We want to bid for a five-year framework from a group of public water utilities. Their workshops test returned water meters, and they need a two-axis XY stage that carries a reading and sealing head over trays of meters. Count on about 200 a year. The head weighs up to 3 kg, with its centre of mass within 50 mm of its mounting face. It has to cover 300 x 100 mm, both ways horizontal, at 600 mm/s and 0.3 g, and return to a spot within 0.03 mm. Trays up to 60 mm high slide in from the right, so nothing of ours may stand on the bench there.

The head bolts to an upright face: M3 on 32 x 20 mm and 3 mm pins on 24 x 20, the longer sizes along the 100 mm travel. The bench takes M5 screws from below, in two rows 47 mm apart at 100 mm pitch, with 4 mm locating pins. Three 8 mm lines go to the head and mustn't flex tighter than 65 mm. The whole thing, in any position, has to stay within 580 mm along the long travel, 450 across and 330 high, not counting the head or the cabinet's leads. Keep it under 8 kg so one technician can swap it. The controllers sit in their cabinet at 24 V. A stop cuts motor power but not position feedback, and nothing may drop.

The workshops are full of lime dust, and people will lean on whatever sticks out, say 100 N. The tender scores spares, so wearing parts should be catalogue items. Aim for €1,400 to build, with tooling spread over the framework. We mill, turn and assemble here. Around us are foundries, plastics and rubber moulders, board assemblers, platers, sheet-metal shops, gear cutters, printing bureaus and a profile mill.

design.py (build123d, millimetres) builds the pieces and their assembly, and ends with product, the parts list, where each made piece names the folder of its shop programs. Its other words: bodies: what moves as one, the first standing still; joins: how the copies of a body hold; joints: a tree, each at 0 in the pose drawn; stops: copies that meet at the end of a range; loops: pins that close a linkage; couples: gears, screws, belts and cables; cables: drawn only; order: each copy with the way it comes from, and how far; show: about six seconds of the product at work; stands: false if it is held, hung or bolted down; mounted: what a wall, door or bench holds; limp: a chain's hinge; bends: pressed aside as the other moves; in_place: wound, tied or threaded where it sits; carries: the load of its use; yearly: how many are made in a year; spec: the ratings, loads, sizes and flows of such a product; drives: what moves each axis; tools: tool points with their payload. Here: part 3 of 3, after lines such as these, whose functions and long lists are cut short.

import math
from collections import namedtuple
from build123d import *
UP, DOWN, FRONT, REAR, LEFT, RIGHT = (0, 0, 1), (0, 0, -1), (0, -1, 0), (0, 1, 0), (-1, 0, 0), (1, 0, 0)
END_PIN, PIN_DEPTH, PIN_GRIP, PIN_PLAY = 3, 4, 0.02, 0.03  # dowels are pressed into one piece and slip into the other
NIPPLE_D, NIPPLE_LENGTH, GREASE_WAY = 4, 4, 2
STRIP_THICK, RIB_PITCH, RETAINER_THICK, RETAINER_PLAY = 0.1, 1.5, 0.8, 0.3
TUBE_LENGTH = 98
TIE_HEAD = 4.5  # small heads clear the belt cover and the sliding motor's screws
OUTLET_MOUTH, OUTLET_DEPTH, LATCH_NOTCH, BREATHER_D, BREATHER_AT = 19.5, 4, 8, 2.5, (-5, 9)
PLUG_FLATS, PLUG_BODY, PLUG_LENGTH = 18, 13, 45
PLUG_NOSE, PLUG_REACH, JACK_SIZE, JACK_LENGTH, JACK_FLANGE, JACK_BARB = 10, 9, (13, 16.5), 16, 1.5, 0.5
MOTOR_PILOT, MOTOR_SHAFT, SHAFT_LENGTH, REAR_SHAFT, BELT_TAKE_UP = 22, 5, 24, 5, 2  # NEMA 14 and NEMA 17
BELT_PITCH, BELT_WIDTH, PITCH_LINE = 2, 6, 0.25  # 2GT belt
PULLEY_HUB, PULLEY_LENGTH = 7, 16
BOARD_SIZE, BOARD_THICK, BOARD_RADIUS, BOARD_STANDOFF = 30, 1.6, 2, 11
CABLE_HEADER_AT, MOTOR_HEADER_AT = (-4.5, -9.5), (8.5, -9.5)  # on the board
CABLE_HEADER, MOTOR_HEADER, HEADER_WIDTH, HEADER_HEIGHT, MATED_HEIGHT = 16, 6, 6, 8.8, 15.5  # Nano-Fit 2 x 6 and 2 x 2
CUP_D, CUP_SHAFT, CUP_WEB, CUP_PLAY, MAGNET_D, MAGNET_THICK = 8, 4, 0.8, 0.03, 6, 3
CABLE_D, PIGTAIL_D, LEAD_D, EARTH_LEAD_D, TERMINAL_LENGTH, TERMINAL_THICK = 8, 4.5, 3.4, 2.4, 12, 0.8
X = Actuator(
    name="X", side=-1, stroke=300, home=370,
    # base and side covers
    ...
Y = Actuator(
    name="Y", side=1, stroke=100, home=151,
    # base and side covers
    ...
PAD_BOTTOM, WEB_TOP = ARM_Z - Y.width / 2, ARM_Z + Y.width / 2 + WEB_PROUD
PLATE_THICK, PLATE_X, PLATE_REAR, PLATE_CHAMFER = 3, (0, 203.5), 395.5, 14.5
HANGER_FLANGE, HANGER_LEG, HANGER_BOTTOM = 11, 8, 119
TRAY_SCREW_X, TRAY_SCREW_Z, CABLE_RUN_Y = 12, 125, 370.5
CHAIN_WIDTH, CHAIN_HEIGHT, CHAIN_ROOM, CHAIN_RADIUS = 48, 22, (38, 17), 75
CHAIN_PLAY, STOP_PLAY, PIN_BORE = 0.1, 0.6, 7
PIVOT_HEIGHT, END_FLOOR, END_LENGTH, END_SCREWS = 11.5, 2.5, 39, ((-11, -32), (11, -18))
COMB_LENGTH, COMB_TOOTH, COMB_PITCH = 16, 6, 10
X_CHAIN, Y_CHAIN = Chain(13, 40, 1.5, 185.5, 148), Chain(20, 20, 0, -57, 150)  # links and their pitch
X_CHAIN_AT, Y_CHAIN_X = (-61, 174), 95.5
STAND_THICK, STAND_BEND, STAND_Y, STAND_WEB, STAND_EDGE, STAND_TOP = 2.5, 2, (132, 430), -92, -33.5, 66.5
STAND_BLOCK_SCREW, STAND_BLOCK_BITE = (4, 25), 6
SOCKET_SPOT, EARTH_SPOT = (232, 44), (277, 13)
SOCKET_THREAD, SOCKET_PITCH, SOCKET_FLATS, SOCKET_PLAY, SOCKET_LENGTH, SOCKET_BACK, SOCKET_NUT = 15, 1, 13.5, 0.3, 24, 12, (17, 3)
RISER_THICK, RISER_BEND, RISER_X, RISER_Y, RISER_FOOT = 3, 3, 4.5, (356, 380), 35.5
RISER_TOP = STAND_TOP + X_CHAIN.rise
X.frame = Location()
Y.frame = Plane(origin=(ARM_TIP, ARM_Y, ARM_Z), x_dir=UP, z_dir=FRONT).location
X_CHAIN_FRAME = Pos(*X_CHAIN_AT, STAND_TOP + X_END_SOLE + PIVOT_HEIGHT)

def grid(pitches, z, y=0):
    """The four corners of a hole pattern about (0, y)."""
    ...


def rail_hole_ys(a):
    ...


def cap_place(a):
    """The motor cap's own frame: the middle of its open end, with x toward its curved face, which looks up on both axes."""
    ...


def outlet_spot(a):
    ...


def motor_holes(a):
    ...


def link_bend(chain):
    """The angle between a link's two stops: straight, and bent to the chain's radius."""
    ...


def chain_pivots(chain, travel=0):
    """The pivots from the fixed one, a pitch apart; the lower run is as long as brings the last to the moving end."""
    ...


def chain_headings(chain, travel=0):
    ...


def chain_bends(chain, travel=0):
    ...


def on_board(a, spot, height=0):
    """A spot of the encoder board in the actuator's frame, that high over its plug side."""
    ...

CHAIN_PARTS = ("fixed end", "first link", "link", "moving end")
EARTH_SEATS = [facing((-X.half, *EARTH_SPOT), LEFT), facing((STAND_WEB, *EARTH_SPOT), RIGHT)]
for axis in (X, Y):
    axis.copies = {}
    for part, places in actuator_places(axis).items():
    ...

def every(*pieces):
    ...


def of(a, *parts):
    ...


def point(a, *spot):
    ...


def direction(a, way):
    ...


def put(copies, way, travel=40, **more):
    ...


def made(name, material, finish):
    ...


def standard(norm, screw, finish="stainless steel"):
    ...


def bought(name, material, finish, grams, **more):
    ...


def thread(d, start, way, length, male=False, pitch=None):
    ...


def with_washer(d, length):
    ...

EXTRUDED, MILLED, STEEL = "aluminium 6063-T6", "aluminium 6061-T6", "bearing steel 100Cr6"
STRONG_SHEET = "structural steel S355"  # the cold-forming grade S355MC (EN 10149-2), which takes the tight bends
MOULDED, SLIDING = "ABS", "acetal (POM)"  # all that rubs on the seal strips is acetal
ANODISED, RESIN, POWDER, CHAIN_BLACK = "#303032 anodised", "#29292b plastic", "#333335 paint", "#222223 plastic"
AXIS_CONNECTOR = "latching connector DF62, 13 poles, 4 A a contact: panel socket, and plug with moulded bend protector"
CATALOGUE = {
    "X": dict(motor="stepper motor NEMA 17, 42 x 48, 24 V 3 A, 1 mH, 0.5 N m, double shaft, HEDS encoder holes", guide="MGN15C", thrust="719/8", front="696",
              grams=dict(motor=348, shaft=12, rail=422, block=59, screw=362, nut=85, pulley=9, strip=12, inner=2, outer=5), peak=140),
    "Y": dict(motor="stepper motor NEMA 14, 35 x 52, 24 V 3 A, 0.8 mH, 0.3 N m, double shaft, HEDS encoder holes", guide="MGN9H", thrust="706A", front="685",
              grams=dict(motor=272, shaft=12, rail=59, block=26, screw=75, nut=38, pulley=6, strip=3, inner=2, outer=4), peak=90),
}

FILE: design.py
def actuator_pieces(a):
    n, sold = a.name, CATALOGUE[a.name]
    grams, journal = sold["grams"], a.thrust_bearing[0]
    guide = f"linear guide {sold['guide']}, rail {a.rail_length}, blocks with long-term lubrication pads"
    screw = f"ball screw {a.screw_d} x {a.lead} C7 with flanged nut, ends machined"
    thrust = f"angular contact ball bearing {sold['thrust']}, " + " x ".join(map(str, a.thrust_bearing)) + ", matched back to back"
    set_thread = [thread(3, (0, PULLEY_HUB / 2, a.hub_d / 2), DOWN, a.hub_d / 2 - 2)]
    pieces = {
        "rail": bought(guide, STEEL, "steel", grams["rail"]),
        "guide block": bought(guide, STEEL, "steel", grams["block"], threads=[thread(3, p, DOWN, a.block_thread) for p in grid(a.block_holes, a.block_height)]),
        "ball screw": bought(screw, STEEL, "steel", grams["screw"],
                             threads=[thread(journal, (0, a.housing_end - 1, 0), REAR, SHAFT_LENGTH - PULLEY_LENGTH + 1, True, a.lock_pitch)]),
        "ball nut": bought(screw, STEEL, "steel", grams["nut"]),
        "thrust bearing inner": bought(thrust, STEEL, "steel", grams["inner"]), "thrust bearing outer": bought(thrust, STEEL, "steel", grams["outer"]),
        "front bearing inner": {"bought": f"BEARING {sold['front']}"}, "front bearing outer": {"bought": f"BEARING {sold['front']}"},
        "lock nut": bought(f"lock nut RN{journal}, M{journal} x {a.lock_pitch}, with set screw", "steel", "blackened steel", journal - 1.5,
                           threads=[thread(journal, (0, 0, 0), UP, a.lock_nut[2], False, a.lock_pitch)]),
        "motor": bought(sold["motor"], "steel", "blackened steel", grams["motor"], threads=[thread(h.d, p, h.way, h.depth) for h in motor_holes(a) for p in h.spots]),
        "motor shaft": bought(sold["motor"], "steel", "steel", grams["shaft"]),
        "motor pulley": bought(f"timing pulley 2GT, {a.teeth} teeth, bore {MOTOR_SHAFT}", MILLED, "aluminium", grams["pulley"], threads=set_thread),
        "driven pulley": bought(f"timing pulley 2GT, {a.teeth} teeth, bore {a.pulley_bore}", MILLED, "aluminium", grams["pulley"], threads=set_thread),
        "belt": bought(f"timing belt {a.belt_length}-2GT-{BELT_WIDTH}", "rubber", "black rubber", 2),
        "magnet strip": bought(f"rubber magnet strip {a.magnet_width} x 1", "rubber", "black rubber", round(a.length * a.magnet_width * 0.0037)),
        "seal strip": bought(f"magnetic stainless seal strip {a.strip_width} x {STRIP_THICK}", "stainless spring steel 301", "#2a2a2c paint", grams["strip"], flexible=True),
        "rail screw": bought(f"socket cap screw M3 x {a.rail_screw[1]}, ISO 4762, class 12.9", "steel", "blackened steel", 1,
                             threads=[thread(3, (0, 0, 0), DOWN, a.rail_screw[1], True)]),
        "set screw": standard("ISO4026", (3, 5)), "belt cover screw": standard("ISO4762", (3, 30)), "cap screw": standard("ISO4762", a.end_screw),
        "table screw": standard("ISO10642", a.table_screw), "guide screw": standard("ISO10642", a.guide_screw),
        "slider screw": standard("ISO10642", a.shell_screw, "blackened steel"),
        "cover screw": with_washer(*a.cover_screw) if a is X else standard("ISO4762", a.cover_screw, "blackened steel"),
        **{f"{use} screw": standard("ISO4762", getattr(a, f"{use}_screw")) for use in ("retainer", "block", "flange", "housing", "holder", "plate", "motor")},
    }
    pieces = {f"{n} {part}": entry for part, entry in pieces.items()}
    for parts, material, finish in ((("base", "side cover", "motor cover"), EXTRUDED, ANODISED), (("front cap", "bearing housing"), MILLED, ANODISED),
                                    (("bearing holder", "carriage", "table", "motor plate"), MILLED, "aluminium"),
                                    (("belt cover", "motor cap"), MOULDED, RESIN), (("slider cover",), SLIDING, RESIN), (("strip guide",), SLIDING, "white plastic"),
                                    (("strip retainer",), "steel DC01", "blackened steel"), (("spacer sleeve",), "free-cutting steel 11SMnPb30", "blackened steel"),
                                    (("buffer ring", "bumper"), "rubber NBR", "black rubber")):
        for part in parts:
            pieces |= made(f"{n} {part}", material, finish)
    return pieces


def chain_pieces(name, chain):
    sold, link = f"closed cable chain 38 x 17, R{CHAIN_RADIUS}, pitch {chain.pitch}, with end brackets", 0.55 * chain.pitch  # 0.55 kg a metre
    return {f"{name} chain {part}": bought(sold, "PA6-GF30", CHAIN_BLACK, grams) for part, grams in zip(CHAIN_PARTS, (13, link, link, 12))}


SLIDER = ("guide block", "carriage", "Grease nipple", "block screw", "ball nut", "flange screw", "table", "table screw",
          "strip guide", "guide screw", "slider cover", "slider screw")
SPINDLE = ("ball screw", "front bearing inner", "thrust bearing inner", "spacer sleeve", "lock nut", "driven pulley")
ROTOR = ("motor shaft", "motor pulley", "Magnet cup", "Encoder magnet")


def actuator_bodies(a):
    on_motor, on_screw = a.copies["set screw"]
    return {f"{a.name} spindle": of(a, *SPINDLE) + [on_screw], f"{a.name} rotor": of(a, *ROTOR) + [on_motor]}


def actuator_joints(a, on):
    n, along = a.name, direction(a, FRONT)
    return [{"name": n, "type": "slide", "on": on, "moves": f"{n} slider", "at": point(a, 0, a.home + a.block_ys[0], a.seat_z + a.rail_height / 2), "axis": along,
             "range": [-a.rear_travel, a.front_travel]},
            {"name": f"{n} spindle", "type": "hinge", "on": on, "moves": f"{n} spindle", "at": point(a, 0, a.thrust_face + a.thrust_bearing[2], a.screw_z), "axis": along},
            {"name": f"{n} rotor", "type": "hinge", "on": on, "moves": f"{n} rotor", "at": point(a, a.motor_x, a.housing_end - a.motor_length / 2, a.motor_z), "axis": along}]


def actuator_couples(a):
    n = a.name
    return [{"follows": f"{n} spindle", "drive": n, "ratio": -360 / a.lead, "between": of(a, "ball screw", "ball nut"), "unit": True},
            {"follows": f"{n} rotor", "drive": f"{n} spindle", "between": of(a, "motor pulley", "driven pulley"), "belt": a.copies["belt"][0]}]


def actuator_joins(a):
    c = a.copies
    # the knurled inserts are set with heat: "press"
    return [*([strip, cover, "glue"] for strip, cover in zip(c["magnet strip"], c["side cover"])),
            *([pin, *c["base"], "press"] for pin in c["End dowel"]), *([insert, *c["motor cap"], "press"] for insert in c["Insert"]),
            [*of(a, "Grease nipple", "carriage"), "press"], [*of(a, "Axis socket", "motor cap"), "snap"], [*of(a, "Axis plug", "Axis socket"), "snap"],
            [*of(a, "bumper", "bearing holder"), "glue"], [*of(a, "buffer ring", "front cap"), "glue"], [*of(a, "front bearing inner", "ball screw"), "press"],
            [*of(a, "Magnet cup", "motor shaft"), "glue"], [*of(a, "Encoder magnet", "Magnet cup"), "glue"],
            [*of(a, "Motor header", "Encoder board"), "solder"], [*of(a, "Cable header", "Encoder board"), "solder"]]


def actuator_steps(a):
    n, c = a.name, a.copies

    def step(parts, way, travel=40):
        return put(of(a, *parts.split(", ")), direction(a, way), travel)

    def group(name, steps, way, travel=60):
        return [{"group": f"{n} {name}", "steps": steps}, put([f"@{n} {name}"], direction(a, way), travel)]

    covered = [s for s, y in zip(c["rail screw"], rail_hole_ys(a)) if any(abs(y - a.home - block) < a.block_length / 2 + 8 for block in a.block_ys)]
    moved = [v * (len(a.block_ys) * a.block_length + 20) for v in direction(a, FRONT)]
    return [
        {"put": c["base"]}, put(c["End dowel"][:2], direction(a, FRONT)), put(c["End dowel"][2:], direction(a, REAR)),
        step("rail, guide block", UP), put([s for s in c["rail screw"] if s not in covered], direction(a, UP)),
        put(covered, direction(a, UP), aside={block: moved for block in c["guide block"]}),
        # the carriage is held with its shoulder against the blocks while its screws are tightened
        *group("carriage unit", [{"put": c["carriage"]}, step("Grease nipple", (-a.side, 0, 0))], UP), step("block screw", UP),
        step("ball screw, ball nut", FRONT, a.housing_end + 40),
        *group("thrust support", [{"put": c["bearing housing"]},
                                  *(put([c["thrust bearing inner"][k], c["thrust bearing outer"][k]], direction(a, FRONT)) for k in (1, 0)),
                                  step("bearing holder", FRONT), step("holder screw", FRONT), step("bumper", FRONT)], REAR, 70),
        step("housing screw", REAR), step("spacer sleeve", REAR, 50), step("lock nut", REAR), step("front bearing inner, front bearing outer", FRONT),
        *group("front end", [{"put": c["front cap"]}, step("buffer ring", REAR)], FRONT), step("cap screw", FRONT),
        # the nut is fixed once both ends of the screw are in their bearings, with the slider near the front cap
        step("flange screw", FRONT, 20),
        *(s for k in (0, 1) for s in group(f"side {k + 1}", [{"put": [c["side cover"][k]]}, put([c["magnet strip"][k]], direction(a, UP))], UP)),
        step("cover screw", UP), step("table", UP), step("table screw", UP), step("strip guide", UP), step("guide screw", UP),
        step("seal strip", UP), step("strip retainer", UP), step("retainer screw", UP), step("slider cover", UP), step("slider screw", UP),
        step("motor plate", REAR), step("plate screw", REAR),
        *group("motor unit", [{"put": of(a, "motor", "motor shaft")}, step("Magnet cup", FRONT), step("Encoder magnet", FRONT), step("Board spacer", FRONT),
                              *group("encoder", [{"put": c["Encoder board"]}, step("Motor header, Cable header", FRONT)], FRONT),
                              step("Board screw", FRONT), step("Motor plug", FRONT)], FRONT),
        step("motor screw", REAR),
        # the slider stands on its bumper and the motor half a turn from the encoder's index, so that homing always finds the same index
        # the endless belt is laid slack round both pulleys, which go on together: "wound"
        *group("belt drive", [{"put": c["driven pulley"]}, step("motor pulley", REAR), {"put": c["belt"], "in_place": "wound"}], REAR), step("set screw", UP),
        step("motor cover", FRONT, TUBE_LENGTH + 10), step("Cable plug", FRONT, 60),
        *group("cable outlet", [{"put": c["motor cap"]}, step("Insert", REAR), step("Axis socket", FRONT)], FRONT),
        step("Tie bolt", REAR, 120), step("belt cover", REAR), step("belt cover screw", REAR),
    ]


X_LINKS, Y_LINKS = every("X chain first link", "X chain link"), every("Y chain first link", "Y chain link")
AT_HOME = chain_bends(X_CHAIN)

X_PIVOTS = [list((X_CHAIN_FRAME * Pos(0, *pivot)).position) for pivot in chain_pivots(X_CHAIN)]
LINK_BODIES = [f"link {k + 1}" for k in range(X_CHAIN.links)]
SHOW_STEP = 20


def bending_links(travel):
    """The two links that are half way between their stops: one where the loop begins, and one where it ends."""
    links = list(zip(LINK_BODIES, chain_bends(X_CHAIN, travel), chain_headings(X_CHAIN, travel)))
    return [min((abs(2 * bend - link_bend(X_CHAIN)), name) for name, bend, heading in links if (heading > 90) == upper)[1] for upper in (False, True)]


def run_x(start, end, seconds, y_start, y_end):
    count, moves = abs(end - start) // SHOW_STEP, []
    for k in range(1, count + 1):
        x, y = start + (end - start) * k / count, y_start + (y_end - y_start) * k / count
        free = bending_links(x - (end - start) / count / 2)
        hinges = {name: round(bend - home, 3) for name, bend, home in zip(LINK_BODIES, chain_bends(X_CHAIN, x), AT_HOME) if name not in free}
        moves.append({"move": {"X": x, "Y": y, **hinges}, "seconds": seconds / count, "steady": True})
    return moves


def way_point(frame, body, spot, way):
    start, ahead = ((frame * Pos(p)).position for p in (Vector(spot), Vector(spot) + Vector(way).normalized()))
    return [body, list(start), list(ahead - start)]


def motor_lead(a, body):
    """From the motor's rear face round the encoder board into its plug."""
    beside, plug = on_board(a, (BOARD_SIZE / 2 + 2, 10), MATED_HEIGHT), on_board(a, MOTOR_HEADER_AT, MATED_HEIGHT)
    across = plug - beside
    return {"d": LEAD_D, "finish": "red plastic", "through": [
        way_point(a.frame, body, (beside.X, a.housing_end - a.motor_length, beside.Z), FRONT), way_point(a.frame, body, beside, FRONT),
        way_point(a.frame, body, beside + across / 2 + Vector(FRONT) * across.length / 2, across), way_point(a.frame, body, plug, REAR)]}


def pigtail(a, body):
    """From the encoder board to the socket in the motor cap. One turn of slack lets the cap stand 80 off while it is plugged in."""
    cap, bend = a.frame * cap_place(a), 3 * PIGTAIL_D
    turn = [(LEFT, FRONT), (FRONT, RIGHT), (RIGHT, REAR), (REAR, LEFT), (LEFT, FRONT)]
    return {"d": PIGTAIL_D, "finish": "black plastic", "through": [
        way_point(a.frame, body, on_board(a, CABLE_HEADER_AT, MATED_HEIGHT), FRONT),
        *(way_point(cap, body, Vector(a.slack_at) + Vector(side) * bend + (0, 0, 4 - 2 * k), way) for k, (side, way) in enumerate(turn)),
        way_point(cap, body, Vector(outlet_spot(a)) + (0, OUTLET_DEPTH + JACK_LENGTH, 0), FRONT)]}


def plug_tip(a, body):
    return way_point(a.frame * cap_place(a), body, Vector(outlet_spot(a)) - (0, PLUG_LENGTH, 0), FRONT)


def y_cable():
    """Back under the joining plate, up the chain bracket, over both combs and through the X chain to the stand."""
    start, arm, bend, beside = plug_tip(Y, "X slider"), "X slider", 3 * CABLE_D, CABLE_D / 2 + 0.5
    tip = Vector(start[1])
    run_y, run_z, rise_x = CABLE_RUN_Y, WEB_TOP - HANGER_FLANGE - beside, PLATE_X[0] - 7
    run, arm_y, arm_z = Vector(tip.X, run_y, run_z), RISER_Y[1] - 4, RISER_TOP - RISER_THICK - beside
    swing, out = (run - tip).normalized(), Vector((run - tip).length / 2, 0, 0)
    chain_x, comb = X_CHAIN_AT[0], END_LENGTH + COMB_LENGTH - 2
    (_, low_y, low_z), (_, high_y, high_z), (socket_y, socket_z) = X_PIVOTS[0], X_PIVOTS[-1], SOCKET_SPOT
    on_comb, socket_x = END_FLOOR + 3 + beside - PIVOT_HEIGHT, STAND_WEB + SOCKET_BACK
    under = high_z + on_comb - 2 * bend
    high, low = Vector(chain_x, arm_y - bend, arm_z), Vector(chain_x, high_y - comb, under)
    dive = Vector(FRONT).rotate(Axis.X, 2 * (low - high).get_angle(Vector(FRONT)))
    links = [[body, [(u + v) / 2 for u, v in zip(p, q)], list((Vector(p) - Vector(q)).normalized())] for body, p, q in zip(LINK_BODIES, X_PIVOTS, X_PIVOTS[1:])]
    return {"d": CABLE_D, "finish": "black rubber", "through": [
        start, [arm, list((tip + run) / 2 + out), list(swing)],
        [arm, list(run), LEFT], [arm, [rise_x + bend, run_y, run_z], LEFT], [arm, [rise_x, run_y, run_z + bend], UP],
        [arm, [rise_x, arm_y, arm_z - bend], UP], [arm, [rise_x - bend, arm_y, arm_z], LEFT], [arm, [chain_x + bend, arm_y, arm_z], LEFT],
        [arm, list(high), FRONT], [arm, list((high + low) / 2), list(dive)], [arm, list(low), FRONT],
        [arm, [chain_x, high_y - comb - bend, under + bend], UP], [arm, [chain_x, high_y - comb, high_z + on_comb], REAR],
        *reversed(links),
        ["frame", [chain_x, low_y - comb, low_z + on_comb], FRONT], ["frame", [chain_x, low_y - comb - bend, low_z + on_comb - bend], DOWN],
        ["frame", [chain_x, low_y - comb, low_z + on_comb - 2 * bend], REAR], ["frame", [socket_x + bend, socket_y - bend, socket_z], REAR],
        ["frame", [socket_x, socket_y, socket_z], LEFT]]}


def earth_lead():
    """From the X base across to the chain stand, under the X plug."""
    start, end = ((seat * Pos(-TERMINAL_LENGTH, 0, TERMINAL_THICK + EARTH_LEAD_D / 2)).position for seat in EARTH_SEATS)
    bend, dip = 8, 6
    spots = [(start, FRONT), (start + (-bend, -bend, 0), LEFT), ((start + end) / 2 - (0, bend, dip), LEFT), (end + (bend, -bend, 0), LEFT), (end, REAR)]
    return {"d": EARTH_LEAD_D, "finish": "green plastic", "through": [["frame", list(spot), way] for spot, way in spots]}


ARM = [copy for part, copies in Y.copies.items() if part not in (*SLIDER, *SPINDLE, *ROTOR, "set screw") for copy in copies]
CARRIED = every("Spacer block", "Spacer dowel", "Arm bracket", "Bracket washer", "Bracket screw", "Arm dowel", "Arm screw", "Joining plate", "Joining screw",
                "Tray hanger", "Hanger screw", "Hanger flush screw", "Tie mount", "Tie mount screw", "Chain tray", "Tray screw", "Chain bracket",
                "Chain bracket screw", "Chain bracket nut", "Slot nut", "X chain moving end", "Y chain fixed end", "Y chain moving end")
CHAIN_SCREWS, CHAIN_WASHERS, CLINCH_NUTS = every("Chain screw"), every("Chain washer"), every("Clinch nut")

product = {
    "name": "XY linear positioning stage",
    "yearly": 200,
    "pieces": {
        **actuator_pieces(X), **actuator_pieces(Y),
        **made("Spacer block", MILLED, ANODISED), **made("Arm bracket", EXTRUDED, ANODISED), **made("Tray hanger", MILLED, ANODISED),
        **made("Stand block", MILLED, ANODISED),
        **made("Chain tray", EXTRUDED, ANODISED), **made("Joining plate", STRONG_SHEET, POWDER), **made("Chain stand", STRONG_SHEET, POWDER),
        **made("Chain bracket", STRONG_SHEET, POWDER), **made("Magnet cup", "brass C360", "brass"), **made("Encoder board", "FR4", "green plastic"),
        **chain_pieces("X", X_CHAIN), **chain_pieces("Y", Y_CHAIN),
        "Axis socket": bought(AXIS_CONNECTOR, "PA6", "#1c1c1d plastic", 3), "Axis plug": bought(AXIS_CONNECTOR, "PA6", "#1c1c1d plastic", 10),
        "Y base socket": bought("push-pull panel connector 2B, key G, 12 poles, screened, 7 A a contact, moulded on its lead", "brass C360", "chrome", 22,
                                threads=[thread(SOCKET_THREAD, (0, 0, 0), UP, SOCKET_LENGTH, True, SOCKET_PITCH)]),
        "Socket nut": bought(f"panel lock nut M{SOCKET_THREAD} x {SOCKET_PITCH}", "brass C360", "chrome", 2,
                             threads=[thread(SOCKET_THREAD, (0, 0, 0), UP, SOCKET_NUT[1], False, SOCKET_PITCH)]),
        **{f"Motor {half}": bought("connector Molex Nano-Fit, 4 poles, 6 A a contact", "PA6", "black plastic", 0.5) for half in ("header", "plug")},
        **{f"Cable {half}": bought("connector Molex Nano-Fit, 12 poles, 5 A a contact", "PA6", "black plastic", 1.2) for half in ("header", "plug")},
        "Grease nipple": bought(f"drive-in grease nipple, flush funnel type, {NIPPLE_D} x {NIPPLE_LENGTH}", "brass C360", "brass", 0.3),
        "Board spacer": bought(f"spacer 2.7 x 5 x {BOARD_STANDOFF}", "brass C360", "brass", 1.4),
        "Tie mount": bought("cable tie mount for M3", "PA6", RESIN, 0.3),
        "Earth terminal": bought("ring terminal M4", "copper", "steel", 0.8),
        "Slot nut": bought("square nut DIN 557 M6", "steel", "zinc steel", 3, threads=[thread(6, (0, 0, 0), UP, 5.2)]),
        "Encoder magnet": bought(f"diametrically magnetised NdFeB disc {MAGNET_D} x {MAGNET_THICK}, two poles, N35H", "steel", "chrome", 0.6),
        "Insert": {"bought": "INSERT M3x6"}, "Clinch nut": {"bought": "CLINCH M6"}, "Earth nut": {"bought": "CLINCH M4"},
        "Spacer dowel": {"bought": "ISO2338 4x18"}, "Arm dowel": {"bought": "ISO2338 3x8"}, "End dowel": {"bought": f"ISO2338 {END_PIN}x{2 * PIN_DEPTH}"},
        "Bracket washer": {"bought": "ISO7089 M5"}, "Chain washer": {"bought": "ISO7089 M6"}, "Chain bracket nut": {"bought": "ISO10511 M4"},
        "Tie bolt": bought(f"motor through bolt M3 x 110, small head {TIE_HEAD}", "steel", "zinc steel", 6.5, threads=[thread(3, (0, 0, -92), DOWN, 18, True)]),
        "Board screw": standard("ISO4762", (2.5, 16)), "Bracket screw": standard("ISO4762", (5, 25)),
        "Arm screw": standard("ISO4762", Y.mount_screw), "Joining screw": standard("ISO4762", (4, 10)), "Hanger screw": standard("ISO4762", (4, 8)),
        "Hanger flush screw": standard("ISO10642", (3, 8)), "Tie mount screw": standard("ISO7380", (3, 5)), "Tray screw": standard("ISO7380", (4, 10)),
        "Chain bracket screw": standard("ISO4762", (4, 12)), "Chain screw": standard("ISO4762", (6, 12)), "Earth screw": standard("ISO7380", (4, 6)),
        "Stand block screw": standard("ISO4762", STAND_BLOCK_SCREW), "Stand screw": standard("ISO4762", (4, 10)),
    },
    "bodies": {
        "frame": ["X base-1"],
        "X slider": of(X, *SLIDER) + CARRIED + ARM + Y_LINKS + CHAIN_SCREWS[2:] + CHAIN_WASHERS[2:] + CLINCH_NUTS[2:],
        "Y slider": of(Y, *SLIDER), **actuator_bodies(X), **actuator_bodies(Y), **{body: [link] for body, link in zip(LINK_BODIES, X_LINKS)},
    },
    # Set screws and the screws of carriages, tables and ball nuts get threadlocker, which isn't listed
    # The chain links' cheeks are sprung over their pivots: "linked", and "opened" in the order
    "joins": [*actuator_joins(X), *actuator_joins(Y), *([nut, "Chain stand-1", "press"] for nut in CLINCH_NUTS[:2] + ["Earth nut-1"]),
              *([nut, "Chain bracket-1", "press"] for nut in CLINCH_NUTS[2:]),
              *([link, after, "linked"] for link, after in zip(Y_LINKS, Y_LINKS[1:])),
              *([pin, "Spacer block-1", "press"] for pin in every("Spacer dowel")), *([pin, "Arm bracket-1", "press"] for pin in every("Arm dowel"))],
    "joints": [*actuator_joints(X, "frame"), *actuator_joints(Y, "X slider"),
               *({"name": body, "type": "hinge", "on": on, "moves": body, "at": pivot, "axis": RIGHT, "range": [-STOP_PLAY - bend, link_bend(X_CHAIN) + STOP_PLAY - bend], "limp": True}
                 for on, body, pivot, bend in zip(["frame"] + LINK_BODIES, LINK_BODIES, X_PIVOTS, AT_HOME))],
    "loops": [{"between": [LINK_BODIES[-1], "X slider"], "at": X_PIVOTS[-1], "axis": RIGHT}],
    "stops": [stop for a in (X, Y) for stop in ({"joint": a.name, "at": -a.rear_travel, "between": of(a, "carriage", "bumper")},
                                                {"joint": a.name, "at": a.front_travel, "between": of(a, "ball nut", "buffer ring")})],
    "couples": actuator_couples(X) + actuator_couples(Y),
    "bends": [[*a.copies["seal strip"], copy] for a in (X, Y) for copy in of(a, "strip guide", "guide screw", "carriage", "table", "table screw", "slider cover")],
    "drives": [{"joint": a.name, "by": of(a, "motor", "motor shaft"), "rated": 45, "peak": CATALOGUE[a.name]["peak"], "speed": 600, "brake": False} for a in (X, Y)],
    "tools": [{"on": "Y table-1", "at": point(Y, 0, Y.home, Y.face_z), "payload_kg": 3}],
    # Rails, all from the two axis controllers in their cabinet.
    # X is fed at the socket in its motor cap, which stands still; Y at the base socket in the chain stand:
    #   24 V motor phases A and B, 3 A peak on each axis: (Y: base socket (7 A) -> Y lead (0.5 mm2) ->) axis plug and socket (4 A) -> pigtail (0.5 mm2)
    #     -> encoder board J1 (5 A) -> 1.5 mm tracks -> J2 (6 A) -> motor lead (0.5 mm2) -> motor
    #   5 V, 0.15 A, for each encoder board (AS5047D and line driver); A, B and index return as RS-422 pairs in the same axis lead
    #   earth: the Y lead's screen -> socket shell -> chain stand -> earth lead -> X base; their seats are masked from the coats
    # The cabinet's stop button cuts the 24 V motor supply through a safety relay. There are no brakes; both axes home against their bumpers.
    # Each axis lead is screened chain cable, 4 x 0.5 + 4 x 2 x 0.14 mm2, bought finished with its connectors moulded on. The Y lead's
    # base socket is drawn through the X chain. The X plug is the end of the controller's own lead, which is left out with the cabinet.
    # Ties hold the Y cable at the joining plate, the chain bracket and both combs; they aren't drawn
    "cables": [motor_lead(X, "frame"), motor_lead(Y, "X slider"), pigtail(X, "frame"), pigtail(Y, "X slider"), y_cable(), earth_lead()],
    "order": [
        *actuator_steps(X), put(["Earth terminal-1"], LEFT, 12), put(["Earth screw-1"], LEFT, 12),
        {"group": "spacer", "steps": [{"put": ["Spacer block-1"]}, put(every("Spacer dowel"), UP)]}, put(["@spacer"], UP),
        put(["Arm bracket-1"], UP), put(every("Bracket washer"), UP, 90), put(every("Bracket screw"), UP, 110), put(every("Arm dowel"), FRONT),
        put(["Joining plate-1"], UP), put(every("Joining screw"), UP), put(["Tie mount-1"], UP), put(["Tie mount screw-1"], UP),
        {"group": "Y actuator", "steps": actuator_steps(Y)}, put(["@Y actuator"], FRONT, 80), put(every("Arm screw"), REAR, 60),
        {"group": "riser", "steps": [{"put": ["Chain bracket-1"]}, put(CLINCH_NUTS[2:], DOWN)]}, put(["@riser"], UP), put(every("Chain bracket screw"), UP),
        put(every("Chain bracket nut"), DOWN, 20),
        {"group": "tray", "steps": [{"put": ["Chain tray-1"]}, put(every("Tray hanger"), FRONT), put(every("Tray screw"), REAR), put(every("Slot nut"), LEFT, 120)]},
        put(["@tray"], REAR, 60), put(every("Hanger screw", "Hanger flush screw"), UP),
        put(["Stand block-1"], LEFT), put(every("Stand block screw"), LEFT, 80),
        {"group": "stand", "steps": [{"put": ["Chain stand-1"]}, put(CLINCH_NUTS[:2], DOWN), put(["Earth nut-1"], LEFT),
                                     put(["Earth terminal-2"], RIGHT), put(["Earth screw-2"], RIGHT)]},
        put(["@stand"], LEFT, 80), put(every("Stand screw"), LEFT),
        put(every("X chain fixed end", "Y chain fixed end"), UP), put(["X chain moving end-1"], UP), put(CHAIN_WASHERS, UP), put(CHAIN_SCREWS, UP),
        *({"put": [link], "in_place": "opened"} for link in X_LINKS + Y_LINKS + ["Y chain moving end-1"]),
        put(["Axis plug-1"], FRONT, 20), put(["Y base socket-1"], RIGHT, 30), put(["Axis plug-2"], RIGHT), put(every("Socket nut"), LEFT),
    ],
    "show": [*run_x(0, X.stroke, 1.8, 0, 0), {"move": {"Y": Y.stroke}, "seconds": 0.9},
             *run_x(X.stroke, 140, 1.2, Y.stroke, 20), {"move": {"Y": 80}, "seconds": 0.7}, *run_x(140, 0, 1.2, 80, 0)],
    "carries": [{"on": ["Y table-1"], "newtons": 30}],
    "stands": False,
    "mounted": ["X base-1"],
    "spec": {"grams": 7250, "volts": 24,
             # a hand that leans on what stands out
             "loads": [{"on": copy, "newtons": 100, "way": DOWN} for copy in ("Y front cap-1", "Chain tray-1", "X chain moving end-1", "X chain fixed end-1")]},
}
